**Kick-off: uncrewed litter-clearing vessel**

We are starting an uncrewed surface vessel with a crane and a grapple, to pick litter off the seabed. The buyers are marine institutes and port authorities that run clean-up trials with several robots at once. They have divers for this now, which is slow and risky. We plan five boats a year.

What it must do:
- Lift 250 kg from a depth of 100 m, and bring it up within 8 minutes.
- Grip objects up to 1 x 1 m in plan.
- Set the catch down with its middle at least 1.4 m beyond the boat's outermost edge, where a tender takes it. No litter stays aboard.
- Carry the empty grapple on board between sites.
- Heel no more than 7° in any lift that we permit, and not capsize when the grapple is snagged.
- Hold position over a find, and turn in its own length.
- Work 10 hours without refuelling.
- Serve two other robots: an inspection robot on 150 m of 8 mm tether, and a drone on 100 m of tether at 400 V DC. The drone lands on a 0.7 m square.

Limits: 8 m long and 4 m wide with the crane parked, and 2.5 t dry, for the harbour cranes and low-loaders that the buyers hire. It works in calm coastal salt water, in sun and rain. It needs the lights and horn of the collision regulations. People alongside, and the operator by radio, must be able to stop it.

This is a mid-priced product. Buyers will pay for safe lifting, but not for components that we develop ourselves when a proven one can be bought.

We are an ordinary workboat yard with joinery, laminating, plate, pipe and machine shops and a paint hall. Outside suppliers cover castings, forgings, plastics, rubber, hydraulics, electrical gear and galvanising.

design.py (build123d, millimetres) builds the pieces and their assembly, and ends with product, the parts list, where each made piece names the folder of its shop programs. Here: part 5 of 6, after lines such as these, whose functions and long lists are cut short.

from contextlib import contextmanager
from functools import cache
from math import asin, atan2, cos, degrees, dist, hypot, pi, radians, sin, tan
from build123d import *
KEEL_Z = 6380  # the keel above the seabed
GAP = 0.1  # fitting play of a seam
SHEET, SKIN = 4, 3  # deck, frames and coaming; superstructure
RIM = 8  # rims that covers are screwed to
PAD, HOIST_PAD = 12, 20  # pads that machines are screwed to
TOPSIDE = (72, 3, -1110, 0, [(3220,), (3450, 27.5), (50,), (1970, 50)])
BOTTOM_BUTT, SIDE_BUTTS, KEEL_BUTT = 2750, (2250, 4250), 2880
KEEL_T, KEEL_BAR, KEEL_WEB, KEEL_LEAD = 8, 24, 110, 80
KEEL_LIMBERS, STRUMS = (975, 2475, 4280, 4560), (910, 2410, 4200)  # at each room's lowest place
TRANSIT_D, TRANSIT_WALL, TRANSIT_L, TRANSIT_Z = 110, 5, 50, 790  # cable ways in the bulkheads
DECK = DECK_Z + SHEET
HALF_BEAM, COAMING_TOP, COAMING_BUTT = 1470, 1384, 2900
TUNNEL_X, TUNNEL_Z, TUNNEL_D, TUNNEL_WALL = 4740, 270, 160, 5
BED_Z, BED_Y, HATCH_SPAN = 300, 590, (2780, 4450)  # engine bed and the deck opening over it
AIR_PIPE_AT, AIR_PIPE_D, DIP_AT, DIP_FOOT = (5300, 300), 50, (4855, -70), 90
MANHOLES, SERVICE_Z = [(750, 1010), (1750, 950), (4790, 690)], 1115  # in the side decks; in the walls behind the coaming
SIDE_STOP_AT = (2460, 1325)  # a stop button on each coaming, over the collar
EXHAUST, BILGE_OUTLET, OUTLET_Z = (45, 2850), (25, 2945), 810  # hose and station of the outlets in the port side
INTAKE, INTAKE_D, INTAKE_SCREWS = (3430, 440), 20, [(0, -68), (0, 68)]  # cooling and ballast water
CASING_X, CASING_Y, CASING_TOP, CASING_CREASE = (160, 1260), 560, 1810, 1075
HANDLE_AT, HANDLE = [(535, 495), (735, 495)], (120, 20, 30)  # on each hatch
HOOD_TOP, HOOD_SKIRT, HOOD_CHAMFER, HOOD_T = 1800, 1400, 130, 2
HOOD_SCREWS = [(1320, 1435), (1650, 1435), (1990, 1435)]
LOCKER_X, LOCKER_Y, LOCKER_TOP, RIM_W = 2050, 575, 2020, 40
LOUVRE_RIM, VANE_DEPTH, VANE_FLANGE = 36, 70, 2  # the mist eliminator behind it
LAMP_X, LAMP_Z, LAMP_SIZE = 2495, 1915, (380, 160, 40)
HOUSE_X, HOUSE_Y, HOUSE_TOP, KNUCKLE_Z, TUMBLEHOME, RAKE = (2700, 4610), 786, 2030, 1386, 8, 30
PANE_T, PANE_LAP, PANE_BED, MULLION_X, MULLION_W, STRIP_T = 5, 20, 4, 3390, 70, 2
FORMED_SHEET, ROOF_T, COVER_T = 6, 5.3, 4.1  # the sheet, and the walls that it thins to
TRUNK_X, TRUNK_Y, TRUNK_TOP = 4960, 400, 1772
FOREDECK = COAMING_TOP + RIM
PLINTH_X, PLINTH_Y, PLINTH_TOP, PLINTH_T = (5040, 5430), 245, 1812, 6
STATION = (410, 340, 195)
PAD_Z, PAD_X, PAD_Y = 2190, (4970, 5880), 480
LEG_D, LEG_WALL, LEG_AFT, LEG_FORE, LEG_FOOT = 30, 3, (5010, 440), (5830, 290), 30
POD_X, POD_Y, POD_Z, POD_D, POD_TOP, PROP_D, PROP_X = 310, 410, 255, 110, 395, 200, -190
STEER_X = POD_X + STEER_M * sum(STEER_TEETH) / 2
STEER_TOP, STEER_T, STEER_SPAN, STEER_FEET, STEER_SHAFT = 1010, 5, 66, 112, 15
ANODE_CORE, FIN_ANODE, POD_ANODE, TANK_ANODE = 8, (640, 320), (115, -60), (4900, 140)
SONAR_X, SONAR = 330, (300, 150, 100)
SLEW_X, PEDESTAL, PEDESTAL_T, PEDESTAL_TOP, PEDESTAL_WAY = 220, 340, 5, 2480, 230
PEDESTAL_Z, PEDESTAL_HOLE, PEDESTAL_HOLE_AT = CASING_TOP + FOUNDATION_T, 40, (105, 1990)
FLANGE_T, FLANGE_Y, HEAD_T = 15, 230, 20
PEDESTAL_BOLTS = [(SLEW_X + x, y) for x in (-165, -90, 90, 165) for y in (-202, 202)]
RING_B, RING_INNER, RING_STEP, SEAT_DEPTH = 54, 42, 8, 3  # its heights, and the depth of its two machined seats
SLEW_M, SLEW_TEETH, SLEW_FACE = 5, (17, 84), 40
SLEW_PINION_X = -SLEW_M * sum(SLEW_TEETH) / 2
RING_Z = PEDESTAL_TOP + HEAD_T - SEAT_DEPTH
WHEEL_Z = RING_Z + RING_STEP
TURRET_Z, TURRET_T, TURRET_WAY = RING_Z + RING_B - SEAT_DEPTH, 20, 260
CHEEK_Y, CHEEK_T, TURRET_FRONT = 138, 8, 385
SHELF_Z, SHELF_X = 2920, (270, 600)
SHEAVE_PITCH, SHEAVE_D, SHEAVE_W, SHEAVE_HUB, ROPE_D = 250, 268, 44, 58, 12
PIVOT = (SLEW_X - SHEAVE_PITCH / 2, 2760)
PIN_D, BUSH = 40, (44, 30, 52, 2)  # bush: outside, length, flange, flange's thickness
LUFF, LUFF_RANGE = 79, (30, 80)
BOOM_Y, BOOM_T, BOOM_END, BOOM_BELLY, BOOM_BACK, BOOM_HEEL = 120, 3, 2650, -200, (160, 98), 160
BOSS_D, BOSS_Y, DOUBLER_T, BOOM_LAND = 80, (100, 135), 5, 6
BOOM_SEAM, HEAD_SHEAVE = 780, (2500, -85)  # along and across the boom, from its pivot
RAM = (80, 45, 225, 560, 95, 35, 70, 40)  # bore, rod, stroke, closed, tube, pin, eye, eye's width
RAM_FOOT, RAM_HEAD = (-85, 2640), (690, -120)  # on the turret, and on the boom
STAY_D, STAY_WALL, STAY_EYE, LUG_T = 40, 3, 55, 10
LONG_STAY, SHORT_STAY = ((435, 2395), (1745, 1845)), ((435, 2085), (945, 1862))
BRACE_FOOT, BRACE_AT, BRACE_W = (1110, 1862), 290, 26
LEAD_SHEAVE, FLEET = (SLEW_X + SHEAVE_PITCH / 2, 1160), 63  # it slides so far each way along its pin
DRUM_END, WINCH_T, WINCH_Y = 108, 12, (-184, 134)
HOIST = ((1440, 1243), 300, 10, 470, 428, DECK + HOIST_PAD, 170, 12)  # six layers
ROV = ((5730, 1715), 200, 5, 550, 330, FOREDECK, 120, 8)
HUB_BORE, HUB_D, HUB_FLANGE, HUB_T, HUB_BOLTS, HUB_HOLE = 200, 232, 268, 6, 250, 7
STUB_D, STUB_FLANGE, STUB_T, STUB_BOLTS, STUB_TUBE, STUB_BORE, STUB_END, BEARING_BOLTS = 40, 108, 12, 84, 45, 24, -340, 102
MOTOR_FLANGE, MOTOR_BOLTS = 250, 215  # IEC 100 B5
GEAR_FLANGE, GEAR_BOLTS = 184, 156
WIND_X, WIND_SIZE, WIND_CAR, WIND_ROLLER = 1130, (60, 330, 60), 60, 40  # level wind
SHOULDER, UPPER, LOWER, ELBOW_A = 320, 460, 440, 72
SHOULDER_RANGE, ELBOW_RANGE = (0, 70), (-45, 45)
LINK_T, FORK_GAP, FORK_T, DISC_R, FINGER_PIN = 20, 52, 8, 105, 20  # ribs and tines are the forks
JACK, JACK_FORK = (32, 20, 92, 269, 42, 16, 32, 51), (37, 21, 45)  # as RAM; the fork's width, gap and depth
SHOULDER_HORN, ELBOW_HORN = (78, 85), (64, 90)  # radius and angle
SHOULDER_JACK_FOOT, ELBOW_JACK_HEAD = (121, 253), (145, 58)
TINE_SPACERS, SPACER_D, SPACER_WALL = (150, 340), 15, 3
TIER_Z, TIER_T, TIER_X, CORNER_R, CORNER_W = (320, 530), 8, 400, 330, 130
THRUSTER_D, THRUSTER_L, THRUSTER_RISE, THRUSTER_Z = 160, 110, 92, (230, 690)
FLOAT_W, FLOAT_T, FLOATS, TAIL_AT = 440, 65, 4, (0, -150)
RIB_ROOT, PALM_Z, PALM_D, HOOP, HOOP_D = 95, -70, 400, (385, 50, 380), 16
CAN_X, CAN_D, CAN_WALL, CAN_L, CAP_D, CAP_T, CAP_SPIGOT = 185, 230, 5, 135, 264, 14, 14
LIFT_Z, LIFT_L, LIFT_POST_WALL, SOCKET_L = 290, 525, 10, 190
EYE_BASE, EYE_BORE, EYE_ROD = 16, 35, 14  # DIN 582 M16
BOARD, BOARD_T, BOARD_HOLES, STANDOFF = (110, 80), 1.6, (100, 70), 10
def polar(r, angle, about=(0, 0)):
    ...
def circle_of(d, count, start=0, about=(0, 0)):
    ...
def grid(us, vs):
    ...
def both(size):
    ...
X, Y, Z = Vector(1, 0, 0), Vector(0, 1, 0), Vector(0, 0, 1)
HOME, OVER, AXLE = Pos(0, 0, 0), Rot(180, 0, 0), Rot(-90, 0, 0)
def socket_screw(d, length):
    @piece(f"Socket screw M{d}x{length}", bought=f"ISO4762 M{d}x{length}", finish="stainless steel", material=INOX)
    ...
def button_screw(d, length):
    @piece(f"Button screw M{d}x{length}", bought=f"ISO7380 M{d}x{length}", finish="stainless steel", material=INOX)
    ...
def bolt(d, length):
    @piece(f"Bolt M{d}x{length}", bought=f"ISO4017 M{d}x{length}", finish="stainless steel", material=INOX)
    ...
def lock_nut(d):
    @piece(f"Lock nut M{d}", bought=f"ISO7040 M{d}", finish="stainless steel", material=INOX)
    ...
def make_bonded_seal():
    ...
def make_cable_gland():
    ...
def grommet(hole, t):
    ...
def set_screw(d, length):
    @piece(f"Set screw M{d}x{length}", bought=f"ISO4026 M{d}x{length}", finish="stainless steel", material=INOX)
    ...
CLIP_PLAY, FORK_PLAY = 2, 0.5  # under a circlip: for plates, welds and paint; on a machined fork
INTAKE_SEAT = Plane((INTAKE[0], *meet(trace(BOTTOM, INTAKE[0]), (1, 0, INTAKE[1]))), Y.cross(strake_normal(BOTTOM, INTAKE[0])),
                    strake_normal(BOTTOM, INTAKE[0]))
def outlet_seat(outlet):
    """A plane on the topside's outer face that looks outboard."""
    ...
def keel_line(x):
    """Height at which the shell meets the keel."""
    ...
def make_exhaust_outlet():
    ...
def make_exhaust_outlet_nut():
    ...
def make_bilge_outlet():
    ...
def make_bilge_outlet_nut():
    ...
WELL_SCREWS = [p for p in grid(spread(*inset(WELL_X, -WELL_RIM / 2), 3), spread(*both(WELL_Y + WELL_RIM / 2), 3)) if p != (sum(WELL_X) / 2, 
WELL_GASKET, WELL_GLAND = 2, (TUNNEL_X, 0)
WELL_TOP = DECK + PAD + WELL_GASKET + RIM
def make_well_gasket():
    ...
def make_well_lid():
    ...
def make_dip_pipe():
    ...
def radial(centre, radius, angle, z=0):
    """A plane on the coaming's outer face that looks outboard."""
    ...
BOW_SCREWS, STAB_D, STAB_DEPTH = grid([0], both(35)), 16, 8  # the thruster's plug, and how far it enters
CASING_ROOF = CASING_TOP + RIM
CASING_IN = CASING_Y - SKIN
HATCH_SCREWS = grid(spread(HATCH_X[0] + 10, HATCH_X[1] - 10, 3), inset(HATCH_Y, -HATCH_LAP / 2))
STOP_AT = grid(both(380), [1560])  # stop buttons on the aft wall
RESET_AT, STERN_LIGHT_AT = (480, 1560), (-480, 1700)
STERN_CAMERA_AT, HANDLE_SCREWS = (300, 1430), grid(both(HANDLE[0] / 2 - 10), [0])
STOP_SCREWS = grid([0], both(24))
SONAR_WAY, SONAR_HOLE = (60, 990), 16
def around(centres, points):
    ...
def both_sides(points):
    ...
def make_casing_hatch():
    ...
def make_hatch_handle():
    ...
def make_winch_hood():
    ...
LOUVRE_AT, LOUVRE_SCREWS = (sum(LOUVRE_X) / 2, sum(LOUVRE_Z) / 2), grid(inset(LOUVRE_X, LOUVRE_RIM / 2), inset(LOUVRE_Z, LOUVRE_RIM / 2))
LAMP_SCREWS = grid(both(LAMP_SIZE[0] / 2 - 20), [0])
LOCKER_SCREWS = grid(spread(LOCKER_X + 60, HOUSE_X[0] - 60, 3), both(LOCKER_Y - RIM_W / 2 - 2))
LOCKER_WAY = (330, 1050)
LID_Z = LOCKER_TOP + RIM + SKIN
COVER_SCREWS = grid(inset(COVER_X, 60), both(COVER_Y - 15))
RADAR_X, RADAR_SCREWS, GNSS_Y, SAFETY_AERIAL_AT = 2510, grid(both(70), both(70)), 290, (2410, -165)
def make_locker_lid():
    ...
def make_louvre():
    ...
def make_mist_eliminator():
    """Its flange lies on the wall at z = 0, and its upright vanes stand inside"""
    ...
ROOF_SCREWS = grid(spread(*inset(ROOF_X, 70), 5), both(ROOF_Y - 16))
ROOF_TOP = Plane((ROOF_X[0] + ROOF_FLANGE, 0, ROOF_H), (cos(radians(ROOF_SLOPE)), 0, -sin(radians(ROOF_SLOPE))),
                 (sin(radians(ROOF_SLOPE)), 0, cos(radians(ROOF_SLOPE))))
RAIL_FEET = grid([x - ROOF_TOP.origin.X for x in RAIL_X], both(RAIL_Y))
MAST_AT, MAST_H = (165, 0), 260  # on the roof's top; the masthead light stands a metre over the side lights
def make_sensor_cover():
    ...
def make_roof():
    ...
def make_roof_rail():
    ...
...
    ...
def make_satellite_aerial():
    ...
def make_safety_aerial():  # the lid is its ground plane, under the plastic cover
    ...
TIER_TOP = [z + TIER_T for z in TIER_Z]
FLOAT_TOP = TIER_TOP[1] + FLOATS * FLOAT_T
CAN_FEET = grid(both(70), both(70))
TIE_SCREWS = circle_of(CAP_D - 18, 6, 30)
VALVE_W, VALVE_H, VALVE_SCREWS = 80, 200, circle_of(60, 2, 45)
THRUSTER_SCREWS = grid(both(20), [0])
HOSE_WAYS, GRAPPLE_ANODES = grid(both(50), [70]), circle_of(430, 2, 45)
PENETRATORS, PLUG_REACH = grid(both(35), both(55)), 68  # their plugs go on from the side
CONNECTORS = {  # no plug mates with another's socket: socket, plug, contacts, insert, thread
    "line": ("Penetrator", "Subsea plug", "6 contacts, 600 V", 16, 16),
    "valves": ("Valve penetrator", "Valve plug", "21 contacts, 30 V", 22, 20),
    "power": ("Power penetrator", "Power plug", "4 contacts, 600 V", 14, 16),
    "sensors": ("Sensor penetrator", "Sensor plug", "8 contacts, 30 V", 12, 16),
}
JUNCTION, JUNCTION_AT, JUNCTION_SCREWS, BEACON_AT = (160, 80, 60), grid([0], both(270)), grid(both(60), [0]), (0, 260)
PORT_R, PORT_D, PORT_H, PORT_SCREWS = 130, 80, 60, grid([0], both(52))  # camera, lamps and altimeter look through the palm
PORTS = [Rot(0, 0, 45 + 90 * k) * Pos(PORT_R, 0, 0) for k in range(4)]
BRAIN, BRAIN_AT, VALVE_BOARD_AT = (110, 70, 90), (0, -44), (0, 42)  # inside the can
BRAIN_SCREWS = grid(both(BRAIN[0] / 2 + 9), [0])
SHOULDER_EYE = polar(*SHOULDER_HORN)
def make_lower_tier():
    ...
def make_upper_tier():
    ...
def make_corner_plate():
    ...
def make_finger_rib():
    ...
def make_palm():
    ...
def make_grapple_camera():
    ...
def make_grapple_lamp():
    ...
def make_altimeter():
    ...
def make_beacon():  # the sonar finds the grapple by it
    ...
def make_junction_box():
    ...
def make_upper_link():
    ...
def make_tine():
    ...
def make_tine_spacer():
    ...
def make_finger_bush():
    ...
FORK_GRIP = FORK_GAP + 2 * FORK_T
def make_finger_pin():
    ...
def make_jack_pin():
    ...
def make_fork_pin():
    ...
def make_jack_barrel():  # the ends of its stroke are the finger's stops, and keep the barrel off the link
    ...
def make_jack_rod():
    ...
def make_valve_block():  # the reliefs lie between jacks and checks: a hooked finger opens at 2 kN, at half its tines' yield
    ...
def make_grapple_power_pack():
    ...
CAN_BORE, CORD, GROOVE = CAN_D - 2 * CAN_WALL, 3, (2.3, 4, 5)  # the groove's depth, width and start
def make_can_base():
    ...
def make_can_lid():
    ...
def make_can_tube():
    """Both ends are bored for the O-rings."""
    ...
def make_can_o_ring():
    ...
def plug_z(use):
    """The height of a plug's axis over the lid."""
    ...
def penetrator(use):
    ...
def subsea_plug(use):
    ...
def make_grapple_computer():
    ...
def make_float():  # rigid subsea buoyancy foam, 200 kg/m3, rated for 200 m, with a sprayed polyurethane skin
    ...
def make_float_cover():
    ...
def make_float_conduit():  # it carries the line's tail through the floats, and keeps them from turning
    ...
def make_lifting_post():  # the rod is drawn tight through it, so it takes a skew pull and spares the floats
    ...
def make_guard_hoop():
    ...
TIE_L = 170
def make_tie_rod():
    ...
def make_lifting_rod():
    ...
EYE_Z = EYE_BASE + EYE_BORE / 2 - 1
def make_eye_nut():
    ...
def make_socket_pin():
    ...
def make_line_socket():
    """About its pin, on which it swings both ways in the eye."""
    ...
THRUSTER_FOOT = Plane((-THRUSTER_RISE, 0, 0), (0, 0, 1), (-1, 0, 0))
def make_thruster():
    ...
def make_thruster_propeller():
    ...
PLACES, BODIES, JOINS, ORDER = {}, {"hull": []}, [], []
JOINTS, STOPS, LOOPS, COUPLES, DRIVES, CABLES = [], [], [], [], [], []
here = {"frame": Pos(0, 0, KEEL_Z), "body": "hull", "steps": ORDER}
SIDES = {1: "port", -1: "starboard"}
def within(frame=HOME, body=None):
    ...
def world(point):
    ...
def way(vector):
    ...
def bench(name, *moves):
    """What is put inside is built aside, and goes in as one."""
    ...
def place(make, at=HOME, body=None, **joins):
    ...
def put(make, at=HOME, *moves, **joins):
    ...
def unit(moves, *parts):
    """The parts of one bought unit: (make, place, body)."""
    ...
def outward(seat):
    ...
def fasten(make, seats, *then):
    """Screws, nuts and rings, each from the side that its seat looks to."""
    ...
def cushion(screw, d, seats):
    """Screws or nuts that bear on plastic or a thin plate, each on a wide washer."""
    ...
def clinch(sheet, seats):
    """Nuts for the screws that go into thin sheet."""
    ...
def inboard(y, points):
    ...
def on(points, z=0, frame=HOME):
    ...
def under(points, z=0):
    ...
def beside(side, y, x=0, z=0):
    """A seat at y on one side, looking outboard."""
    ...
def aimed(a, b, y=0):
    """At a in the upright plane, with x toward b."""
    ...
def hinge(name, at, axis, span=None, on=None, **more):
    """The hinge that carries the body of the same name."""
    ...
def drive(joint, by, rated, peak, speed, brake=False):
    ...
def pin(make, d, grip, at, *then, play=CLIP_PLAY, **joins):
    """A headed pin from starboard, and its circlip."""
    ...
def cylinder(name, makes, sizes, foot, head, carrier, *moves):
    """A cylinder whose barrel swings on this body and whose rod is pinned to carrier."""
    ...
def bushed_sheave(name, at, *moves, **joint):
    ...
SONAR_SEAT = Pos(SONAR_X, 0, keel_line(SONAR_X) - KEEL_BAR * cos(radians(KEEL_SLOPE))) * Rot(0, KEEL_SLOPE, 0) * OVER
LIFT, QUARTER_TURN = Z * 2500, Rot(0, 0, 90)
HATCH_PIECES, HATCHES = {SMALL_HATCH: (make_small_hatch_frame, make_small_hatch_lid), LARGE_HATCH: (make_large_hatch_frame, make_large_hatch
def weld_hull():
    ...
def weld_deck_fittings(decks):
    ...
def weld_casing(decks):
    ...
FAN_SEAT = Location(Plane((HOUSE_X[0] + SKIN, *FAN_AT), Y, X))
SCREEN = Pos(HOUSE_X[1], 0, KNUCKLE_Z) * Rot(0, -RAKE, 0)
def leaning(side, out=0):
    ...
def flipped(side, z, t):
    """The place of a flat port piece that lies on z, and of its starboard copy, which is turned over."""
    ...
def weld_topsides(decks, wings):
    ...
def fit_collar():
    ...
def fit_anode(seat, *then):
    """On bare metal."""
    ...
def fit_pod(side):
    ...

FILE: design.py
def mount(make, at, screw, feet, *moves):
    """A boxed unit, screwed down by its ears; round a corner, its screws take the same way."""
    copy = put(make, at, *moves)
    fasten(screw, on(feet, EAR_T, at), *moves * (len(moves) > 1))
    return copy


def mount_from_behind(make, at, wall, screw, *then):
    put(make, at, outward(at) * 100)
    fasten(screw, on(STOP_SCREWS, wall, at * OVER), *then)


def fit_grommets():
    facing = lambda way, x, at: Pos(x, *at) * Rot(0, 90 * way, 0)
    fasten(grommet(SONAR_HOLE, SKIN), [facing(-1, CASING_X[0], SONAR_WAY)], X * -200)
    fasten(grommet(TRANSIT_D, SKIN), [facing(1, HOUSE_X[0] + SKIN, HOUSE_WAY)], X * 100, LIFT)
    fasten(grommet(TRANSIT_D, SKIN), [facing(1, HOUSE_X[1], TRUNK_WAY)], X * 100, LIFT)
    fasten(grommet(TRANSIT_D, SKIN), [facing(-1, TRUNK_X - SKIN, TRUNK_WAY)], X * -100, LIFT)
    fasten(grommet(WAY_HOLE, RIM), on(FOREDECK_WAYS, FOREDECK), X * 900)


def fit_ballast_tank():
    tunnel, pad = Pos(TUNNEL_X, 0, TUNNEL_Z), TUNNEL_D / 2 + PAD
    thruster = unit([Y * 1700], (make_bow_thruster, tunnel), (make_bow_propeller, tunnel, "bow thruster"))
    fasten(make_bonded_seal, on(BOW_SCREWS, pad, tunnel))
    fasten(socket_screw(8, 30), on(BOW_SCREWS, pad + 1, tunnel))
    fasten(make_thruster_plug, on([(0, 0)], pad, tunnel))
    hinge("bow thruster", tunnel.position, Y)
    drive("bow thruster", thruster, 3, 5, 3000 * 6)
    fit_anode(beside(1, KEEL_T / 2, *TANK_ANODE), Z * 500, X * -130, LIFT)
    put(make_well_gasket, Pos(0, 0, DECK + PAD), LIFT)
    put(make_well_lid, Pos(0, 0, WELL_TOP - RIM), LIFT)
    fasten(socket_screw(6, 20), on(WELL_SCREWS, WELL_TOP))
    fasten(make_cable_gland, on([WELL_GLAND], WELL_TOP))
    fasten(make_dip_pipe, on([DIP_AT], WELL_TOP))


def strum_at(x):
    return Vector(x, -KEEL_T / 2, keel_line(x) + STRUM_LIFT)


def fit_plumbing():
    for x, (hatch, y) in zip(STRUMS, [*MANHOLES[:2], (GENERATOR_AT[0], 0)]):
        at = strum_at(x)
        put(make_strum_box, Pos(at), Y * -20, Z * (TRANSIT_Z - 120 - at.Z), X * (hatch - x), *[Y * -y] * (y > 0), LIFT,
            glue="Keel fore-1" if x > KEEL_BUTT else "Keel aft-1")
    for outlet, make, nut in ((EXHAUST, make_exhaust_outlet, make_exhaust_outlet_nut), (BILGE_OUTLET, make_bilge_outlet, make_bilge_outlet_nut)):
        seat = Location(outlet_seat(outlet))
        put(make, seat, outward(seat) * 200)
        put(nut, seat * Pos(0, 0, -TOPSIDE[1]) * OVER, outward(seat) * -70, Y * -900, LIFT)

def fit_machinery():
    mount(make_sonar, SONAR_SEAT * Pos(0, 0, PAD), socket_screw(8, 16), ears(SONAR), Z * -500)
    bed, under_screen = lambda at: Pos(*at, BED_Z + PAD), (Z * 680, X * -400, Z * 1500)
    for at in TANK_AT:
        put(make_fuel_tank, bed(at), Z * 2, X * 260, LIFT)
        fasten(socket_screw(8, 16), on(TANK_FEET, EAR_T, bed(at)))
    mount(make_sea_cock, Location(INTAKE_SEAT.offset(HOIST_PAD)), socket_screw(8, 16), INTAKE_SCREWS, LIFT)
    mount(make_waterlock, bed(WATERLOCK_AT), socket_screw(6, 16), end_ears(WATERLOCK), LIFT)
    mount(make_bilge_pump, bed(PUMP_AT), socket_screw(6, 16), ears(PUMP), LIFT)
    mount(make_trim_pump, bed(TRIM_PUMP_AT), socket_screw(6, 16), ears(TRIM_PUMP), LIFT)
    for at in BATTERY_AT:
        mount(make_battery, bed(at), socket_screw(8, 16), end_ears(BATTERY), *under_screen)
    mount(make_generator, bed(GENERATOR_AT), socket_screw(12, 16), end_ears(GENERATOR), *under_screen)
    mount(make_cabinet_blower, FAN_SEAT, socket_screw(6, 12), FAN_SCREWS, X * 150, Z * 700)
    mount(make_power_pack, Pos(*PACK_AT, DECK + PAD), socket_screw(8, 14), end_ears(PACK), LIFT)
    aft_wall = lambda at: Location(Plane((CASING_X[0], *at), -Y, -X))
    for wall in map(aft_wall, STOP_AT):
        unit([X * -300], (make_stop_box, wall), (make_stop_head, wall))
        fasten(socket_screw(5, 12), on(STOP_SCREWS, SKIN, wall * OVER), X * 60)
    for side in SIDES:
        coaming = beside(side, HALF_BEAM, *SIDE_STOP_AT)
        unit([Y * side * 300], (make_stop_box, coaming), (make_stop_head, coaming))
        fasten(socket_screw(5, 12), on(STOP_SCREWS, SHEET, coaming * OVER))
    for make, at in ((make_reset_button, RESET_AT), (make_camera, STERN_CAMERA_AT), (make_stern_light, STERN_LIGHT_AT)):
        mount_from_behind(make, aft_wall(at), SKIN, socket_screw(5, 12))
    for make, at in zip((make_port_light, make_starboard_light), both_sides([SIDE_LIGHT_AT])):
        mount_from_behind(make, Pos(*at, FOREDECK), RIM, socket_screw(5, 16), X * -700)
    mount_from_behind(make_horn, beside(1, PLINTH_Y, *HORN_AT), PLINTH_T, socket_screw(5, 16))


def fit_board(make, at):
    fasten(make_standoff, on(BOARD_SCREWS, 0, at))
    put(make, at * Pos(0, 0, STANDOFF), outward(at) * 200)
    fasten(socket_screw(3, 6), on(BOARD_SCREWS, STANDOFF + BOARD_T, at))


def fit_panel():
    makes = {make.piece: make for make in (make_pod_inverter, make_hoist_inverter, make_servo_drive_rack, make_rectifier,
                                           make_boat_computer, make_ethernet_switch, make_safety_relay, make_contactor,
                                           make_overload_relay, make_tether_converter, make_brake_resistor, make_earth_bar)}
    with bench("panel", Z * 1400):
        panel = put(make_panel)
        for y in both(PANEL_RIB_Y):
            put(make_panel_rib, Pos(0, y, 0), X * 100, weld=panel)
        with within(Location(PANEL_FACE)):
            for name, (size, places) in PANEL_UNITS.items():
                for at in places:
                    mount(makes[name], Pos(*at, 0), socket_screw(6, 10), panel_ears(size), Z * 200)
            fasten(grommet(TRANSIT_D, PANEL_T), [Pos(-HOUSE_WAY[0], HOUSE_WAY[1], 0)])
    fasten(socket_screw(8, 16), on(PANEL_BOLTS, DECK + PAD + PANEL_T), X * 24)
    for side in SIDES:
        put(make_panel_tie, flipped(side, PANEL_TOP, SHEET), Z * 300)
    fasten(socket_screw(6, 10), on(both_sides(LIP_SCREWS + LUG_SCREWS), PANEL_TOP + SHEET))


def fit_drum_bearing():
    """It carries the open end on the reducer's neck, so that the drive flange takes no bending."""
    hub, seat = put(make_drum_hub, HOME, Z * 50), Pos(0, 0, BEARING_Z)
    fasten(socket_screw(6, 16), on(HUB_SCREWS, DRUM_END + HUB_T))
    outer, _ = unit([Z * 50], (make_drum_bearing_outer_ring, seat), (make_drum_bearing_inner_ring, seat, "hull"))
    JOINS.append([outer, hub, "press"])


def fit_winch(name, spec, base, cheeks, drum_pieces, coil, gear):
    """gear puts the drive in from the port side, and gives its copies."""
    (x, z), (barrel, driven, free) = spec[0], drum_pieces
    with within(Pos(x, 0, z)):
        frames = [put(make, Pos(0, y, 0), Z * 600, weld=base) for make, y in zip(cheeks, WINCH_Y)]
        if spec is ROV:
            put(make_rov_fairlead, Pos(ARM[0], 0, ARM[1]) * AXLE, X * 200, weld=frames)
            mount_from_behind(make_camera, beside(1, FAR_FACE, *BOW_CAMERA_AT), WINCH_T, socket_screw(5, 20))
        with within(AXLE):
            with within(body=name), bench(name, Y * -600):
                core = put(barrel)
                put(driven, Pos(0, 0, -DRUM_END), Z * -50, weld=core)
                put(free, Pos(0, 0, drum_half(spec)), Z * 50, weld=core)
                if spec is HOIST:
                    fit_drum_bearing()
                here["steps"].append({"put": [place(coil, linked=core)], "in_place": "wound"})
            by = gear()
            with within(body=name):
                with bench(f"{name} stub", Z * -400):
                    put(make_stub_shaft, HOME, Z * -50, weld=put(make_shaft_flange, Pos(0, 0, -DRUM_END - STUB_T)))
                fasten(socket_screw(10, 40 if spec is HOIST else 35), under(STUB_HOLES, -DRUM_END - STUB_T))
            face = Pos(0, 0, NEAR_FACE) * OVER
            unit([Z * -200], (make_bearing_housing, face), (make_bearing_insert, face, name))
            fasten(socket_screw(12, 30), on(BEARING_HOLES, 16, face))
            with within(body=name):
                fasten(set_screw(6, 8), [face * Location(seat) for seat in INSERT_LOCKS])
            unit([Z * -200], (make_slip_ring_stator, HOME), (make_slip_ring_rotor, HOME, name))
            fasten(socket_screw(8, 80), under([(0, -TORQUE_ARM[1])], RING_SPAN[1] - 6))
            with within(body=name):
                fasten(set_screw(6, 8), [Location(seat) for seat in ROTOR_LOCKS])
    return by


HOIST_RATIO, HOIST_RANGE = 100, (-9000, 93200)  # mm of line from the place as drawn; at 100 m of depth three turns stay on the drum
LINE_A_DEGREE = radians(HOIST[4] - ROPE_D) / 2


def fit_lead_sheave():
    """It slides along its pin after the line, which keeps the fleet angle under 2.3 degrees on both sides."""
    bushes = bushed_sheave("lead sheave", LEAD_SHEAVE, Z * 160, X * 1130, Z * 800, type="turn-slide", range=list(both(FLEET)), holds_by="load")
    pin(make_load_pin, PIN_D, LEAD_GRIP, LEAD_SHEAVE, Y * -100, X * 1150, Z * 800)
    for number, (side, bush) in enumerate(zip(SIDES, bushes), 1):
        STOPS.append({"joint": "lead sheave.slide", "at": side * FLEET, "between": [bush, f"Lead cheek-{number}"]})


def fit_hoist():
    def gear():
        sun = unit([Z * 300], (make_hoist_reducer, HOME), (make_hoist_reducer_output, HOME, "hoist drum"),
                   (make_hoist_reducer_sun, HOME, "hoist rotor"))
        face = Pos(0, 0, MOTOR_Z)
        stator, _, rotor = unit([Z * 100], (make_hoist_motor, face), (make_hoist_brake, face), (make_hoist_rotor, face, "hoist rotor"))
        JOINS.append(["Drum bearing inner ring-1", sun[0], "press"])
        fasten(socket_screw(12, 50), on(circle_of(MOTOR_BOLTS, 4, 45), 15, face))
        COUPLES.append({"follows": "hoist rotor", "drive": "hoist drum", "ratio": HOIST_RATIO, "between": [sun[2], sun[1]], "unit": True})
        return stator, rotor

    (x, z), floor = HOIST[0], Pos(HOIST[0][0], 0, HOIST[5])
    wind = Pos(WIND_X, 0, HOIST[5])
    slide = unit([Z * 20, X * 400, Z * 1200], (make_level_wind_rail, wind), (make_level_wind_carriage, wind, "level wind"))
    fasten(socket_screw(8, 16), on(WIND_SCREWS, EAR_T, wind), X * 400)
    JOINTS.append({"name": "level wind", "type": "slide", "on": "hull", "moves": "level wind", "at": world(wind.position), "axis": way(Y),
                   "range": list(both(WIND_TRAVEL))})
    drive("level wind", slide, 800, 1500, 20)
    with bench("hoist", Z * 20, X * 57, Z * 1200):
        motor = fit_winch("hoist drum", HOIST, put(make_hoist_base, floor), (make_hoist_bearing_cheek, make_hoist_gear_cheek),
                                         (make_hoist_barrel, make_hoist_drive_flange, make_hoist_open_flange), make_umbilical_coil, gear)
    fasten(socket_screw(12, 30), on(HOIST_BOLTS, WINCH_T, floor), X * 30)
    hinge("hoist drum", (x, 0, z), Y, [round(line / LINE_A_DEGREE) for line in HOIST_RANGE])
    hinge("hoist rotor", (x, 0, z), Y)
    drive("hoist drum", motor, 1320, 1500, 1430 * 6 / HOIST_RATIO, brake=True)


def fit_bow():
    def gear():
        motor = unit([Z * 300], (make_rov_winch_motor, HOME), (make_rov_winch_output, HOME, "ROV drum"))
        fasten(socket_screw(10, 25), on(circle_of(GEAR_BOLTS, 4, 45), FAR_FACE + 12))
        return motor

    top = Pos(STATION_X, 0, PLINTH_TOP)
    station = unit([Z * 300], (make_tether_station, top), (make_tether_reel, top * Pos(0, 0, REEL_Z) * AXLE, "drone reel"))
    fasten(socket_screw(6, 10), on(ears(STATION), EAR_T, top))
    hinge("drone reel", (STATION_X, 0, PLINTH_TOP + REEL_Z), Y)
    drive("drone reel", station, 4, 8, 120 * 6, brake=True)
    with bench("ROV winch", Z * 20, X * 900):
        motor = fit_winch("ROV drum", ROV, put(make_rov_base, Pos(0, 0, FOREDECK)), (make_rov_bearing_cheek, make_rov_gear_cheek),
                             (make_rov_barrel, make_rov_drive_flange, make_rov_open_flange), make_tether_coil, gear)
    fasten(socket_screw(8, 20), on(ROV_BOLTS, FOREDECK + WINCH_T))
    hinge("ROV drum", (ROV[0][0], 0, ROV[0][1]), Y)
    drive("ROV drum", motor, 120, 200, 20 * 6, brake=True)
    legs = [(make, (x, side * y), z) for make, (x, y),
            z in ((make_pad_leg_aft, LEG_AFT, FOREDECK), (make_pad_leg_fore, LEG_FORE, FOREDECK + WINCH_T)) for side in SIDES]
    with bench("landing pad", Z * 30, Z * 900):
        pad = put(make_landing_pad, Pos(0, 0, PAD_Z))
        for make, at, z in legs:
            put(make_pad_foot, Pos(*at, z), Z * -50, weld=put(make, Pos(*at, 0), Z * -50, weld=pad))
    for _, at, z in legs:
        fasten(socket_screw(8, 16), on(around([at], FOOT_SCREWS), z + RIM))


def close_up(house_sides, screen):
    """Hatches, lids, doors and roof are bedded on butyl tape, and are drawn without it"""
    for side, wall in zip(SIDES, house_sides):
        layer, out = wall, SKIN / 2
        for make, t in ((make_side_pane_bed, PANE_BED), (make_side_pane, PANE_T), (make_mullion_strip, STRIP_T)):
            layer = put(make, leaning(side, out + t / 2), Y * side * 50, Z * 900, glue=layer)
            out += t
        put(make_mist_eliminator, beside(side, LOCKER_Y, *LOUVRE_AT), Y * side * 800)
        put(make_louvre, Pos(0, side * (LOCKER_Y + VANE_FLANGE + SKIN / 2), 0), Y * side * 800)
        fasten(button_screw(6, 12), [beside(side, LOCKER_Y + VANE_FLANGE + SKIN, *at) for at in LOUVRE_SCREWS])
        lamp = beside(side, LOCKER_Y, LAMP_X, LAMP_Z)
        unit([Y * side * 800], (make_lamp, lamp), *[(make_lamp_lens, seat) for seat in on(LENSES, LAMP_SIZE[2], lamp)])
        fasten(button_screw(6, 12), on(LAMP_SCREWS, EAR_T, lamp))
        put(make_trunk_door, Pos(0, side * (TRUNK_Y + SKIN / 2), 0), Y * side * 30, Z * 1000)
        fasten(button_screw(6, 12), [beside(side, TRUNK_Y + SKIN, *at) for at in DOOR_SCREWS])
        with bench(f"casing hatch {SIDES[side]}", Z * 500):
            put(make_casing_hatch, flipped(side, CASING_ROOF, SKIN))
            for x, y in HANDLE_AT:
                put(make_hatch_handle, Pos(x, side * y, CASING_ROOF + SKIN), Z * 50)
                fasten(button_screw(6, 12), under(around([(x, side * y)], HANDLE_SCREWS), CASING_ROOF))
    fasten(button_screw(6, 12), on(both_sides(HATCH_SCREWS), CASING_ROOF + SKIN))
    put(make_front_pane, SCREEN * Pos(PANE_BED, 0, 0), Z * 500, glue=put(make_front_pane_bed, SCREEN, Z * 500, glue=screen))
    for lid, seat in HATCHES:
        put(lid, seat, outward(seat) * 100)
    with bench("winch hood", Z * 900):
        clinch(put(make_winch_hood), inboard(CASING_IN - GAP - HOOD_T, HOOD_SCREWS))
    fasten(button_screw(6, 12), [beside(side, CASING_Y, *at) for side in SIDES for at in HOOD_SCREWS])
    put(make_trunk_lid, Pos(0, 0, TRUNK_TOP + RIM), Z * 500)
    fasten(button_screw(6, 12), on(TRUNK_SCREWS, TRUNK_TOP + RIM + SKIN))
    with bench("locker lid", Z * 300):
        clinch(put(make_locker_lid, Pos(0, 0, LID_Z - SKIN)), under(COVER_SCREWS, LID_Z - SKIN))
        for make, at, feet in ((make_radar, (RADAR_X, 0), RADAR_SCREWS), (make_safety_aerial, SAFETY_AERIAL_AT, STOP_SCREWS),
                               *((make_satellite_aerial, (RADAR_X, side * GNSS_Y), STOP_SCREWS) for side in SIDES)):
            put(make, Pos(*at, LID_Z), Z * 200)
            fasten(socket_screw(6, 16), under(around([at], feet), LID_Z - SKIN))
    fasten(button_screw(6, 12), on(LOCKER_SCREWS, LID_Z))
    put(make_sensor_cover, Pos(0, 0, LID_Z), Z * 300)
    cushion(button_screw(6, 16), 6, on(COVER_SCREWS, LID_Z + COVER_T))
    with within(Pos(0, 0, HOUSE_TOP + RIM)):
        with bench("roof", Z * 300):
            put(make_roof)
            with within(Location(ROOF_TOP)):
                for at in RAIL_FEET[:2]:
                    put(make_roof_rail, Pos(*at, ROOF_T), Z * 100)
                cushion(socket_screw(8, 20), 8, under(RAIL_FEET))
                put(make_masthead_light, Pos(*MAST_AT, ROOF_T), Z * 100)
                cushion(button_screw(6, 16), 6, under(around([MAST_AT], STOP_SCREWS)))
        cushion(button_screw(6, 16), 6, on(ROOF_SCREWS, ROOF_T))


# ---------------------------------------------------------------- the crane

SLEW_AXIS = Pos(SLEW_X, 0, 0)
BOOM = Pos(PIVOT[0], 0, PIVOT[1]) * Rot(0, 0, 180) * Rot(0, -LUFF, 0)


def off_boom(point):
    at = (BOOM * Pos(point[0], 0, point[1])).position
    return at.X, at.Z


LINE_X, LINE_TOP = off_boom(HEAD_SHEAVE)[0] - SHEAVE_PITCH / 2, off_boom(HEAD_SHEAVE)[1] - 95  # where it leaves the guide
LINE_SWITCH_SEAT, CUTTER_SEAT = (Location(BACK) * Pos(x, 0, -BOOM_T) * OVER for x in (LINE_SWITCH_X, CUTTER_X))


def fit_pedestal():
    with within(SLEW_AXIS):
        with bench("pedestal", Z * 900):
            flange = put(make_pedestal_flange, Pos(0, 0, PEDESTAL_Z))
            halves = [put(make_pedestal_half, HOME, Z * 50, weld=flange)]
            halves.append(put(make_pedestal_half, Rot(0, 0, 180), Y * -200, weld=[flange, *halves]))
            put(make_pedestal_head, Pos(0, 0, PEDESTAL_TOP), Z * 50, weld=halves)
            for (_, z), _ in (LONG_STAY, SHORT_STAY):
                put(make_pedestal_lug, Pos(0, 0, z), X * 100, weld=halves)
        fasten(bolt(16, 60), on(on_axis(PEDESTAL_BOLTS), PEDESTAL_FOOT))
        for seat in under(on_axis(PEDESTAL_BOLTS), CASING_TOP):
            fasten(lock_nut(16), [seat], Y * seat.position.Y)


def fit_stays():
    for make, ends, braced in ((make_short_stay, SHORT_STAY, False), (make_long_stay, LONG_STAY, True)):
        with bench(make.piece.lower(), Y * 300, Z * 1200):
            tube = put(make, aimed(*ends, LUG_T) * Rot(0, 90, 0))
            for a, b in (ends, ends[::-1]):
                end = aimed(a, b, LUG_T)
                cap = put(make_stay_cap, end * Pos(STAY_EYE, 0, 0) * Rot(0, 90, 0), Plane(end).x_dir * -20, weld=tube)
                put(make_stay_eye, end, Plane(end).x_dir * -100, weld=[tube, cap])
            if braced:
                put(make_stay_brace, Pos(0, LUG_T, 0), Z * -100, weld=tube)
        eyes = [*ends, *[BRACE_FOOT] * braced]
        fasten(bolt(16, 45), [beside(-1, LUG_T / 2, *at) for at in eyes])
        fasten(lock_nut(16), [beside(1, 1.5 * LUG_T, *at) for at in eyes])


def fit_turret():
    with within(SLEW_AXIS):
        ring = Pos(0, 0, RING_Z)
        _, wheel = unit([Z * 200], (make_slewing_inner_ring, ring), (make_slewing_outer_ring, ring, "slew"))
        fasten(socket_screw(12, 45), on(INNER_BOLTS, RING_INNER - RING_SINK, ring))
        with within(Pos(SLEW_PINION_X, 0, 0)):
            face, phase, (_, _, teeth, _, hub, _) = Pos(0, 0, PEDESTAL_TOP), Rot(0, 0, 180 / SLEW_TEETH[0]), SLEWING_PINION
            with bench("slewing gear", Z * -100, X * -200):
                motor = unit([], (make_slewing_motor, face), (make_slewing_motor_shaft, face * phase, "slewing pinion"))
                with within(Pos(0, 0, PINION_TOP) * phase * OVER, "slewing pinion"):
                    pinion = put(make_slewing_pinion, HOME, Z * -100)
                    fasten(set_screw(8, 10), [Location(radial((0, 0), SLEW_SHAFT / 2 + 10, 180, teeth + hub / 2))])
            fasten(socket_screw(10, 40), on(SLEW_MOTOR_BOLTS, HEAD_T, face))
            hinge("slewing pinion", (0, 0, WHEEL_Z), Z)
        hinge("slew", (0, 0, RING_Z + TRACK_Z), Z, both(135))
        drive("slew", motor, 2400, 3600, 6, brake=True)
        with within(body="slew"):
            with bench("turret", Z * 200):
                base = put(make_turret_base, Pos(0, 0, TURRET_Z))
                for side in SIDES:
                    put(make_ram_foot_lug, Pos(0, side * RAM_LUG_Y, 0), Z * 200, weld=base)
                cheeks = [put(make_turret_cheek, Pos(0, side * (CHEEK_Y + CHEEK_T / 2), 0), Z * 400, weld=base) for side in SIDES]
                front = put(make_turret_front, Pos(TURRET_FRONT - PEDESTAL_T - SLEW_X, 0, 0), Z * 400, weld=[base, *cheeks])
                put(make_turret_shelf, Pos(0, 0, SHELF_Z), Z * 50, weld=[front, *cheeks])
            for ahead, out in ((True, X * 300), (False, X * -300)):
                bolts = [at for at in OUTER_BOLTS if (at[0] > TURRET_FRONT - SLEW_X) == ahead]
                fasten(socket_screw(12, 40), on(bolts, TURRET_DECK), Z * 130, out)
            mount(make_radio_aerial, Pos(AERIAL_X - SLEW_X, 0, SHELF_Z + PEDESTAL_T), socket_screw(6, 10), STOP_SCREWS, Z * 50)
    COUPLES.append({"follows": "slewing pinion", "drive": "slew", "ratio": -SLEW_TEETH[1] / SLEW_TEETH[0], "between": [pinion, wheel]})


def capped_pin(make, half, at):
    put(make, Pos(at[0], 0, at[1]) * AXLE, Y * -(2 * half + 30))
    for side in SIDES:
        put(make_pin_cap, beside(side, half, *at), Y * side * 30)
        fasten(bolt(12, 25), [beside(side, half + CAP_DISC[1], *at)])

def fit_boom():
    with within(body="slew"):
        hinge("luff", (PIVOT[0], 0, PIVOT[1]), Y, [angle - LUFF for angle in LUFF_RANGE])
        with within(BOOM, "luff"), bench("boom", X * 600):
            back = put(make_boom_back, Location(BACK) * Pos(0, 0, -BOOM_T))
            clinch(back, on(around([(WHIP_AT, 0)], WHIP_SCREWS), BOOM_T, Location(BACK) * OVER))
            arch = put(make_boom_heel_frame, HOME, Z * -100, weld=back)
            diaphragm = put(make_boom_diaphragm, Pos(BOOM_SEAM, 0, 0), Z * -400, weld=back)
            thrust = put(make_boom_thrust_plate, Pos(BOOM_SEAM + DIAPHRAGM_T, 0, RAM_HEAD[1] - THRUST_T / 2), Z * -200, weld=diaphragm)
            for side in SIDES:
                put(make_ram_head_lug, Pos(0, side * RAM_LUG_Y, 0), Z * -400, weld=diaphragm)
            belly = put(make_boom_belly, Pos(0, 0, BOOM_BELLY + BOOM_LAND), Z * -100, weld=diaphragm)
            webs, bosses = [], []
            for side in SIDES:
                at, out = Pos(0, side * (BOOM_Y - BOOM_T / 2), 0), Y * side * 100
                webs.append(put(make_boom_side, at, out, weld=[back, belly, diaphragm, thrust]))
                heel = put(make_boom_heel_side, at, out, weld=[back, webs[-1], arch])
                doubler = put(make_boom_head_doubler, Pos(0, side * (BOOM_Y + DOUBLER_T / 2), 0), out, weld=webs[-1])
                seats = beside(side, BOSS_Y[1]), beside(side, BOSS_Y[1], *HEAD_SHEAVE)
                bosses += [(seat, put(make_boom_boss, seat, out * 1.5, weld=web)) for seat, web in zip(seats, ([heel, arch], [webs[-1], doubler]))]
            cap = put(make_boom_cap, Pos(BOOM_END, 0, 0), X * 50, weld=webs)
            put(make_sheave_keeper, Pos(BOOM_END, 0, HEAD_SHEAVE[1]) * Rot(0, -90, 0), Z * -200, weld=cap)
            for seat, boss in bosses:
                put(make_flanged_bush, seat, outward(seat) * 40, press=boss)
            for make, seat in ((make_line_switch, LINE_SWITCH_SEAT), (make_line_cutter, CUTTER_SEAT)):
                put(make, seat, Z * -400)
                fasten(button_screw(6, 12), on(STOP_SCREWS, BOOM_T, seat * OVER))
            bushed_sheave("head sheave", HEAD_SHEAVE, Z * -350)
            capped_pin(make_head_pin, HEAD_HALF, HEAD_SHEAVE)
            for side in SIDES:
                with within(Pos(GUIDE_X, 0, 0) * Rot(0, 0, 90 - 90 * side)):
                    with bench(f"line guide {SIDES[side]}", Z * -100):
                        clinch(put(make_line_guide), [beside(1, BOOM_IN - GAP - BOOM_T, *at) * OVER for at in GUIDE_HOLES])
                        put(make_rubbing_rail, Pos(0, RUB_Y, BOOM_BELLY - RUB_D / 2) * Rot(0, -90, 0), Z * -50)
                        fasten(socket_screw(8, 20), on(grid(RUB_SCREWS, [RUB_Y]), BOOM_BELLY + BOOM_T))
                    fasten(button_screw(6, 16), [beside(1, BOOM_Y + DOUBLER_T, *at) for at in GUIDE_HOLES])
            mount(make_whip_aerial, Location(BACK) * Pos(WHIP_AT, 0, 0), socket_screw(6, 12), WHIP_SCREWS, Z * 300)
        bushed_sheave("heel sheave", PIVOT, Vector(-500, 0, 300))
        capped_pin(make_pivot_pin, PIVOT_HALF, PIVOT)
        ram = cylinder("ram", (make_ram_barrel, make_ram_rod), RAM, RAM_FOOT, off_boom(RAM_HEAD), "luff", X * -500)
        pin(make_ram_pin, RAM[5], RAM_GRIP, RAM_FOOT, X * -300)
        with within(BOOM, "luff"):
            pin(make_ram_pin, RAM[5], RAM_GRIP, RAM_HEAD, Z * -300)
    drive("luff", ram, 13000, 14500, 50 / 45, brake=True)


# ---------------------------------------------------------------- the grapple

GRAPPLE_Z = -KEEL_Z - (Rot(0, ELBOW_A, 0) * make_tine()).bounding_box().min.Z  # its tips are on the seabed
GRAPPLE = Pos(LINE_X, 0, GRAPPLE_Z)
CAN_Z = TIER_TOP[0] + CAP_T
LID_TOP = CAN_Z + CAN_L + CAP_T
SOCKET_Z = FLOAT_TOP + SHEET + EYE_Z + (EYE_BORE - JACK[5]) / 2
SOCKETS = [Pos(u, v, LID_TOP - CAN_Z) * Rot(0, 0, 180 * (v < 0)) for u, v in PENETRATORS]
TINES = Pos(SHOULDER + UPPER, 0, 0) * Rot(0, ELBOW_A, 0)
SHOULDER_PIN_AT, ELBOW_PIN_AT = around([(SHOULDER, 0)], [SHOULDER_EYE, ELBOW_JACK_HEAD])
ELBOW_JACK_FOOT = polar(*ELBOW_HORN, (SHOULDER + UPPER, 0))
QUARTERS = [Rot(0, 0, 90 * k) for k in range(4)]
CORNERS = [quarter * Rot(0, 0, 45) * Pos(CORNER_R, 0, 0) for quarter in QUARTERS]


def fit_can():
    with within(Pos(CAN_X, 0, CAN_Z)), bench("can", Z * 1, X * 500):
        groove = Pos(0, 0, GROOVE[2] + GROOVE[1] / 2)
        put(make_can_base)
        put(make_can_o_ring, groove, Z * 30)
        mount(make_grapple_computer, Pos(*BRAIN_AT, CAP_SPIGOT), socket_screw(4, 12), BRAIN_SCREWS, Z * 50)
        fit_board(make_valve_board, Pos(*VALVE_BOARD_AT, CAP_SPIGOT))
        put(make_can_tube, HOME, Z * 200)
        with bench("can lid", Z * 50):
            put(make_can_lid, lid := Pos(0, 0, CAN_L) * OVER)
            put(make_can_o_ring, lid * groove, Z * -30)
            for use, socket in zip(CONNECTORS, SOCKETS):
                fasten(penetrator(use), [socket])
        fasten(make_tie_rod, on(TIE_SCREWS, TIE_L - CAP_T + 2))
        fasten(lock_nut(6), on(TIE_SCREWS, CAN_L + CAP_T))
    for use, socket in zip(CONNECTORS, SOCKETS):
        seat = Pos(CAN_X, 0, CAN_Z + plug_z(use)) * socket * AXLE
        put(subsea_plug(use), seat, outward(seat) * 60, press=f"{penetrator(use).piece}-1")


def fit_finger(number, rib):
    shoulder, elbow = f"shoulder {number}", f"elbow {number}"
    root, knuckle = (SHOULDER, 0), (SHOULDER + UPPER, 0)
    horn, ear, tine_horn, jack = SHOULDER_PIN_AT, ELBOW_PIN_AT, ELBOW_JACK_FOOT, (make_jack_barrel, make_jack_rod)
    hinge(shoulder, (SHOULDER, 0, 0), Y, SHOULDER_RANGE)
    with within(body=shoulder), bench(f"finger {number}", X * 400):
        link = put(make_upper_link, Pos(SHOULDER, 0, 0))
        for at in (root, knuckle):
            for side in SIDES:
                put(make_finger_bush, beside(side, LINK_T / 2, *at), Y * side * 30, press=link)
        hinge(elbow, (knuckle[0], 0, 0), Y, ELBOW_RANGE)
        with within(body=elbow):
            with within(TINES), bench(f"tines {number}", X * 100):
                tine = put(make_tine, Pos(0, -(FORK_GAP + FORK_T) / 2, 0))
                for x in TINE_SPACERS:
                    put(make_tine_spacer, Pos(x, 0, 0) * AXLE, Y * 50)
                put(make_tine, Pos(0, (FORK_GAP + FORK_T) / 2, 0), Y * 50)
                fasten(bolt(8, 80), [beside(-1, FORK_GRIP / 2, x) for x in TINE_SPACERS])
                fasten(lock_nut(8), [beside(1, FORK_GRIP / 2, x) for x in TINE_SPACERS])
            pin(make_finger_pin, FINGER_PIN, FORK_GRIP, knuckle, press=tine)
            drive(elbow, cylinder(f"elbow jack {number}", jack, JACK, tine_horn, ear, shoulder, Z * 200), 550, 620, 20, brake=True)
            pin(make_jack_pin, JACK[5], FORK_GRIP, tine_horn, press=tine)
        pin(make_fork_pin, JACK[5], JACK_FORK[0], ear, play=FORK_PLAY)
        with within(body="grapple"):
            drive(shoulder, cylinder(f"shoulder jack {number}", jack, JACK, SHOULDER_JACK_FOOT, horn, shoulder, Vector(-100, 0, 100)), 800,
                  900, 15, brake=True)
        pin(make_fork_pin, JACK[5], JACK_FORK[0], horn, play=FORK_PLAY)
    pin(make_finger_pin, FINGER_PIN, FORK_GRIP, root, press=rib)
    pin(make_jack_pin, JACK[5], FORK_GRIP, SHOULDER_JACK_FOOT, press=rib)


def fit_grapple():
    with within(GRAPPLE, "grapple"), bench("grapple", Z * -100):
        tier = put(make_lower_tier, Pos(0, 0, TIER_Z[0]))
        ribs = [put(make_finger_rib, quarter * Pos(0, side * (FORK_GAP + FORK_T) / 2, 0), Z * -500, weld=tier) for quarter in QUARTERS
                for side in SIDES]
        put(make_palm, Pos(0, 0, PALM_Z - TIER_T), Z * -100, weld=ribs)
        corners = [put(make_corner_plate, corner, Plane(corner).x_dir * 300, weld=tier) for corner in CORNERS]
        upper = put(make_upper_tier, Pos(0, 0, TIER_Z[1]), Z * 300, weld=corners)
        put(make_lifting_post, HOME, Z * 500, weld=[tier, upper])
        put(make_float_conduit, Pos(*TAIL_AT, 0), Z * 50, weld=upper)
        mount_from_behind(make_beacon, Pos(*BEACON_AT, TIER_TOP[1]), TIER_T, socket_screw(6, 16))
        put(make_valve_block, Pos(0, 0, PALM_Z), Z * 1, Vector(400, 400, 0))
        fasten(socket_screw(8, 20), under(VALVE_SCREWS, PALM_Z - TIER_T))
        for make, port in zip((make_grapple_camera, make_grapple_lamp, make_altimeter, make_grapple_lamp), PORTS):
            put(make, Pos(0, 0, PALM_Z) * port, Z * 150, Plane(port).x_dir * 400)
            fasten(socket_screw(6, 16), on(PORT_SCREWS, TIER_T, Pos(0, 0, PALM_Z) * port * OVER))
        for at in JUNCTION_AT:
            put(make_junction_box, Pos(*at, TIER_TOP[0]), Z * 1, Y * at[1])
            fasten(socket_screw(6, 16), under(around([at], JUNCTION_SCREWS), TIER_Z[0]))
        put(make_grapple_power_pack, Pos(-CAN_X, 0, TIER_TOP[0]), Z * 1, X * -500)
        fit_can()
        fasten(socket_screw(8, 20), under(around(grid(both(CAN_X), [0]), CAN_FEET), TIER_Z[0]))
        for x in both(HOOP[0]):
            put(make_guard_hoop, Pos(x, -HOOP[1], TIER_TOP[0]) * Rot(0, 0, 90), Z * 500)
        fasten(socket_screw(8, 20), under(grid(both(HOOP[0]), both(HOOP[1])), TIER_Z[0]))
        for at, seat in zip(GRAPPLE_ANODES, under(GRAPPLE_ANODES, TIER_Z[0])):
            fit_anode(seat, Z * -170, Vector(at))
        for number, (corner, (z, turn)) in enumerate(((c, t) for t in zip(THRUSTER_Z, (HOME, Rot(90, 0, 0))) for c in CORNERS), 1):
            name = f"thruster {number}"
            with within(corner * Pos(TIER_T + THRUSTER_RISE, 0, z) * turn):
                drive(name, unit([X * 200], (make_thruster, HOME), (make_thruster_propeller, HOME, name)), 1.3, 2, 3000 * 6)
                fasten(socket_screw(6, 16), on(THRUSTER_SCREWS, TIER_T, Location(THRUSTER_FOOT)))
                hinge(name, (0, 0, 0), Z)
        for k in range(FLOATS):
            put(make_float, Pos(0, 0, TIER_TOP[1] + k * FLOAT_T), Z * 400)
        put(make_float_cover, Pos(0, 0, FLOAT_TOP), Z * 50)
        put(make_lifting_rod, Pos(0, 0, LIFT_Z + LIFT_L), Z * (LIFT_L + 10))
        cushion(lock_nut(16), 16, under([(0, 0)], TIER_Z[0]))
        put(make_eye_nut, Pos(0, 0, FLOAT_TOP + SHEET), Z * 60)
        hinge("grapple", (0, 0, SOCKET_Z), Y, on="line socket", slack=True, holds_by="load")
        with within(body="line socket"):
            put(make_line_socket, Pos(0, 0, SOCKET_Z), Z * 80)
            pin(make_socket_pin, JACK[5], JACK_FORK[0], (0, SOCKET_Z), play=FORK_PLAY)
        for number, quarter in enumerate(QUARTERS, 1):
            with within(quarter):
                fit_finger(number, ribs[2 * number - 1])
    JOINTS.append({"name": "hoist", "type": "cord", "on": "luff", "moves": "line socket", "at": world((LINE_X, 0, LINE_TOP)),
                   "axis": [0, 0, -1], "range": list(HOIST_RANGE)})
    # The ratio is that of the top layer, and falls by a quarter toward the barrel; luffing moves the line by up to 110
    COUPLES.append({"follows": "hoist", "drive": "hoist drum", "ratio": LINE_A_DEGREE, "drum": "Umbilical coil-1"})


def build():
    decks = weld_hull()
    weld_deck_fittings(decks)
    glazed = weld_topsides(decks, weld_casing(decks))
    fit_collar()
    fit_ballast_tank()
    fit_plumbing()
    fit_grommets()
    fit_lead_sheave()
    for side in SIDES:
        fit_pod(side)
    fit_machinery()
    fit_panel()
    fit_hoist()
    fit_bow()
    fit_pedestal()
    close_up(*glazed)
    fit_stays()
    fit_turret()
    fit_boom()
    fit_grapple()


# ---------------------------------------------------------------- cables, hoses and the hoist line

POWER, SIGNAL, EARTH, HOSE = "orange rubber", "grey rubber", "green rubber", "black rubber"


def cable(d, finish, *route):
    """Straight runs with rounded corners; a body's name holds for the points after it."""
    body, points = here["body"], []
    for item in route:
        if isinstance(item, str):
            body = item
        else:
            points.append((body, Vector(item)))
    runs = [b - a for (_, a), (_, b) in zip(points, points[1:])]
    through = [(*points[0], runs[0])]
    for k, ((body, corner), first, second) in enumerate(zip(points[1:], runs, runs[1:])):
        room = min(first.length * (0.49 if k else 0.95), second.length * (0.49 if k < len(runs) - 2 else 0.95))
        cut = min(room, 4 * d * max(tan(radians(first.get_angle(second)) / 2), 0.5))
        through += [(body, corner - first.normalized() * cut, first), (body, corner + second.normalized() * cut, second)]
    through.append((*points[-1], runs[-1]))
    CABLES.append({"d": d, "finish": finish, "through": [[body, world(point), way(run.normalized())] for body, point, run in through]})


def spot(frame, *point):
    return (frame * Pos(*point)).position


def terminal(name, du=0, dv=0, copy=0):
    """A terminal on a unit of the panel, and the point before it where its cable turns."""
    size, places = PANEL_UNITS[name]
    at = PANEL_FACE.from_local_coords((places[copy][0] + du, places[copy][1] + dv, size[2]))
    return [at, Vector(2300 - 20 * (len(CABLES) % 7), at.Y, at.Z)]


def wire_panel():
    for d, finish, first, second in (
        (12, POWER, ("Contactor", 0, 35), ("Contactor", 0, 35, 1)),
        (12, POWER, ("Contactor", -18, -35, 1), ("Rectifier", 0, -80)),
        (10, POWER, ("Contactor", 0, -35, 1), ("Hoist inverter", -40, -100)),
        (10, POWER, ("Contactor", 18, -35, 1), ("Tether converter", -100, 50)),
        (24, POWER, ("Rectifier", -100, 70), ("Pod inverter", 0, -100)),
        (24, POWER, ("Rectifier", 100, 80), ("Pod inverter", 0, -100, 1)),
        (20, POWER, ("Rectifier", 50, 40), ("Servo drive rack", -70, -100)),
        (8, POWER, ("Hoist inverter", 0, -100), ("Brake resistor", 0, 100)),
        (6, EARTH, ("Earth bar", -60, 0), ("Rectifier", -125, -80)),
        (6, EARTH, ("Earth bar", -20, 0), ("Hoist inverter", -60, -70)),
        (6, EARTH, ("Earth bar", 20, 0), ("Tether converter", -100, -50)),
        (6, EARTH, ("Earth bar", 60, 0), ("Brake resistor", 0, -100)),
        (6, POWER, ("Rectifier", 120, 0), ("Boat computer", -80, 0)),
        (6, POWER, ("Rectifier", 120, -30), ("Ethernet switch", 0, -50)),
        (6, POWER, ("Rectifier", 120, -60), ("Safety relay", -35, -35)),
        (6, POWER, ("Rectifier", 90, -85), ("Overload relay", -20, 35)),
        (6, SIGNAL, ("Overload relay", 20, 35), ("Safety relay", -35, 0)),
        (6, SIGNAL, ("Overload relay", 0, 35), ("Boat computer", 0, -70)),
        (6, SIGNAL, ("Overload relay", -20, 10), ("Hoist inverter", 60, -70)),
        (6, SIGNAL, ("Safety relay", 0, -35), ("Contactor", -22, 0)),
        (6, SIGNAL, ("Safety relay", 35, -35), ("Contactor", 22, 0, 1)),
        (6, SIGNAL, ("Boat computer", 80, 50), ("Safety relay", 0, 35)),
        (6, SIGNAL, ("Boat computer", 80, 20), ("Ethernet switch", 0, 20)),
        (6, SIGNAL, ("Ethernet switch", 0, -25), ("Tether converter", 0, 50)),
        (6, SIGNAL, ("Boat computer", 40, 60), ("Servo drive rack", 0, 100)),
        (6, SIGNAL, ("Servo drive rack", -60, 100), ("Hoist inverter", 40, 100)),
        (6, SIGNAL, ("Hoist inverter", -40, 100), ("Pod inverter", 60, 100)),
        (6, SIGNAL, ("Servo drive rack", 60, 100), ("Pod inverter", -60, 100, 1)),
    ):
        cable(d, finish, *terminal(*first), *terminal(*second)[::-1])
    for side in SIDES:
        y, start = side * (LOCKER_Y - 50), terminal("Boat computer", -side * 60, 40)
        cable(6, POWER, *start, (start[1].X, y, LAMP_Z), (LAMP_X, y, LAMP_Z), (LAMP_X, side * LOCKER_Y, LAMP_Z))
    for k, y in enumerate((-GNSS_Y, 0, GNSS_Y), -1):
        start = terminal("Ethernet switch", -15 * k, 50)
        cable(6, SIGNAL, *start, (start[1].X, y, LID_Z - 90), (RADAR_X, y, LID_Z - 90), (RADAR_X, y, LID_Z))
    start, (x, y) = terminal("Safety relay", 35, 0), SAFETY_AERIAL_AT
    cable(5, HOSE, *start, (start[1].X, y, LID_Z - 120), (x, y, LID_Z - 120), (x, y, LID_Z))  # coaxial


def run_aft(start, side, slot, x):
    """From the panel through the locker's wall and past the hoist, to x."""
    y, z = side * (LOCKER_WAY[0] + slot[0]), LOCKER_WAY[1] + slot[1]
    turn = (start[1].X, y, z)
    if x > CASING_CREASE:
        return [*start, turn, (x, y, z)]
    return [*start, turn, (1250, y, z), (1080, y - side * 110, z), (x, y - side * 110, z)]


TWIST_Z = 2100  # from here up to the turret, hoses and cables hang slack and wind round the line's tube


def up_pedestal(x, y, z):
    """Beside the line's tube, above its mouth, and up outside it."""
    return [(700, y, z), (x, y, z), (x, y, TWIST_Z), "slew"]


def round_pivot(x, y, z, lane):
    """Under the boom's bosses and up behind them, where a cable slackens as the boom goes down."""
    behind = PIVOT[0] - BOSS_D / 2 - 10
    return [(x, y, z), (behind, lane, z), (behind, lane, PIVOT[1]), "luff"]


def round_ram_foot(x, y):
    """Aft to the ram's foot pin, about which a hose bends without changing its length."""
    z = RAM_FOOT[1] - RAM[6] / 2
    return [(x, y, z), (RAM_FOOT[0], y, z), "ram barrel"]


def wire_stern():
    for k, side in enumerate(SIDES):
        y = side * POD_Y
        run = run_aft(terminal("Pod inverter", 60, -60, k), side, (25, 0), 610)
        cable(28, POWER, *run, (610, run[-1][1], 1400), (POD_X, y, 1400), f"steering {SIDES[side]}", (POD_X, y, POD_TOP))
        run = run_aft(terminal("Servo drive rack", -30 * side, -60), side, (25, -25), 560)
        cable(10, POWER, *run, (560, run[-1][1], 1300), (STEER_X, y, 1300), (STEER_X, y, STEER_TOP + 200))
        run, (y, z) = run_aft(terminal("Safety relay", -35 * side, 35), side, (0, 25), 950), STOP_AT[1 - k]
        cable(8, SIGNAL, *run, (950, run[-1][1], z), (800, y, z), (CASING_X[0], y, z))
    for start, slot, x, (y, z) in ((("Safety relay", 0, 0), (0, 42), 1000, RESET_AT), (("Ethernet switch", 15, 0), (0, -25), 900, STERN_CAMERA_AT),
                                   (("Boat computer", -60, 0), (0, -42), 1030, STERN_LIGHT_AT)):
        run = run_aft(terminal(*start), 1 if y > 0 else -1, slot, x)
        cable(6, SIGNAL, *run, (x, run[-1][1], z), (750, y, z), (CASING_X[0], y, z))
    (x, z), box = HOIST[0], MOTOR_Z + 140
    run = run_aft(terminal("Hoist inverter", 40, -100), 1, (-25, 25), 1750)
    cable(14, POWER, *run, (1750, box, z + 240), (x, box, z + 240), (x, box, z + 140))
    run = run_aft(terminal("Hoist inverter", 40, -50), 1, (25, 25), 1700)
    cable(8, SIGNAL, *run, (1700, MOTOR_Z + 310, z), (x + 74, MOTOR_Z + 310, z))
    run = run_aft(terminal("Overload relay", -20, -35), 1, (0, -42), 1650)
    cable(6, POWER, *run, (1650, MOTOR_Z + 285, z), (x + 74, MOTOR_Z + 285, z))
    run, end = run_aft(terminal("Servo drive rack", 30, 20), 1, (-25, 0), 1400), (WIND_SIZE[1] / 2 - 12, HOIST[5] + 40)
    cable(8, POWER, *run, (1300, end[0] + 20, end[1]), (1220, *end), (WIND_X + WIND_SIZE[0] / 2, *end))
    run = run_aft(terminal("Tether converter", 100, 30), -1, (-25, 25), 1700)
    cable(12, POWER, *run, (1700, sum(RING_SPAN) / 2, z), (x + 50, sum(RING_SPAN) / 2, z))
    run, motor = run_aft(terminal("Servo drive rack", 0, -20), 1, (0, 0), 860), SLEW_X + SLEW_PINION_X
    cable(10, POWER, *run, (860, run[-1][1], 1700), (700, 104, 1700), (245, 104, 1700), (245, 104, 2040), (245, 230, 2040),
          (motor, 230, 2040), (motor, 0, 2040), (motor, 0, PEDESTAL_TOP - SLEW_MOTOR_L))
    run = run_aft(terminal("Ethernet switch", 0, -5), 1, (-25, -25), 800)
    cable(10, SIGNAL, *run, (700, *SONAR_WAY), (-45, *SONAR_WAY), (-45, SONAR_WAY[0], 370), spot(SONAR_SEAT, -SONAR[0] / 2 - 80, 0, 50),
          spot(SONAR_SEAT, -SONAR[0] / 2, 0, 50))
    run, (x, z) = run_aft(terminal("Overload relay", 0, -35), -1, (-25, -25), 680), LEAD_SHEAVE
    cable(6, SIGNAL, *run, (x, run[-1][1], z), (x, -LEAD_GRIP / 2 - LOAD_PLUG, z))
    run, top = run_aft(terminal("Servo drive rack", 70, -20), -1, (0, -25), 1150), (PACK_AT[0] + 70, PACK_AT[1])
    cable(12, POWER, *run, (1150, PACK_AT[1], 1430), (*top, 1430), (*top, DECK + PAD + PACK[2]))
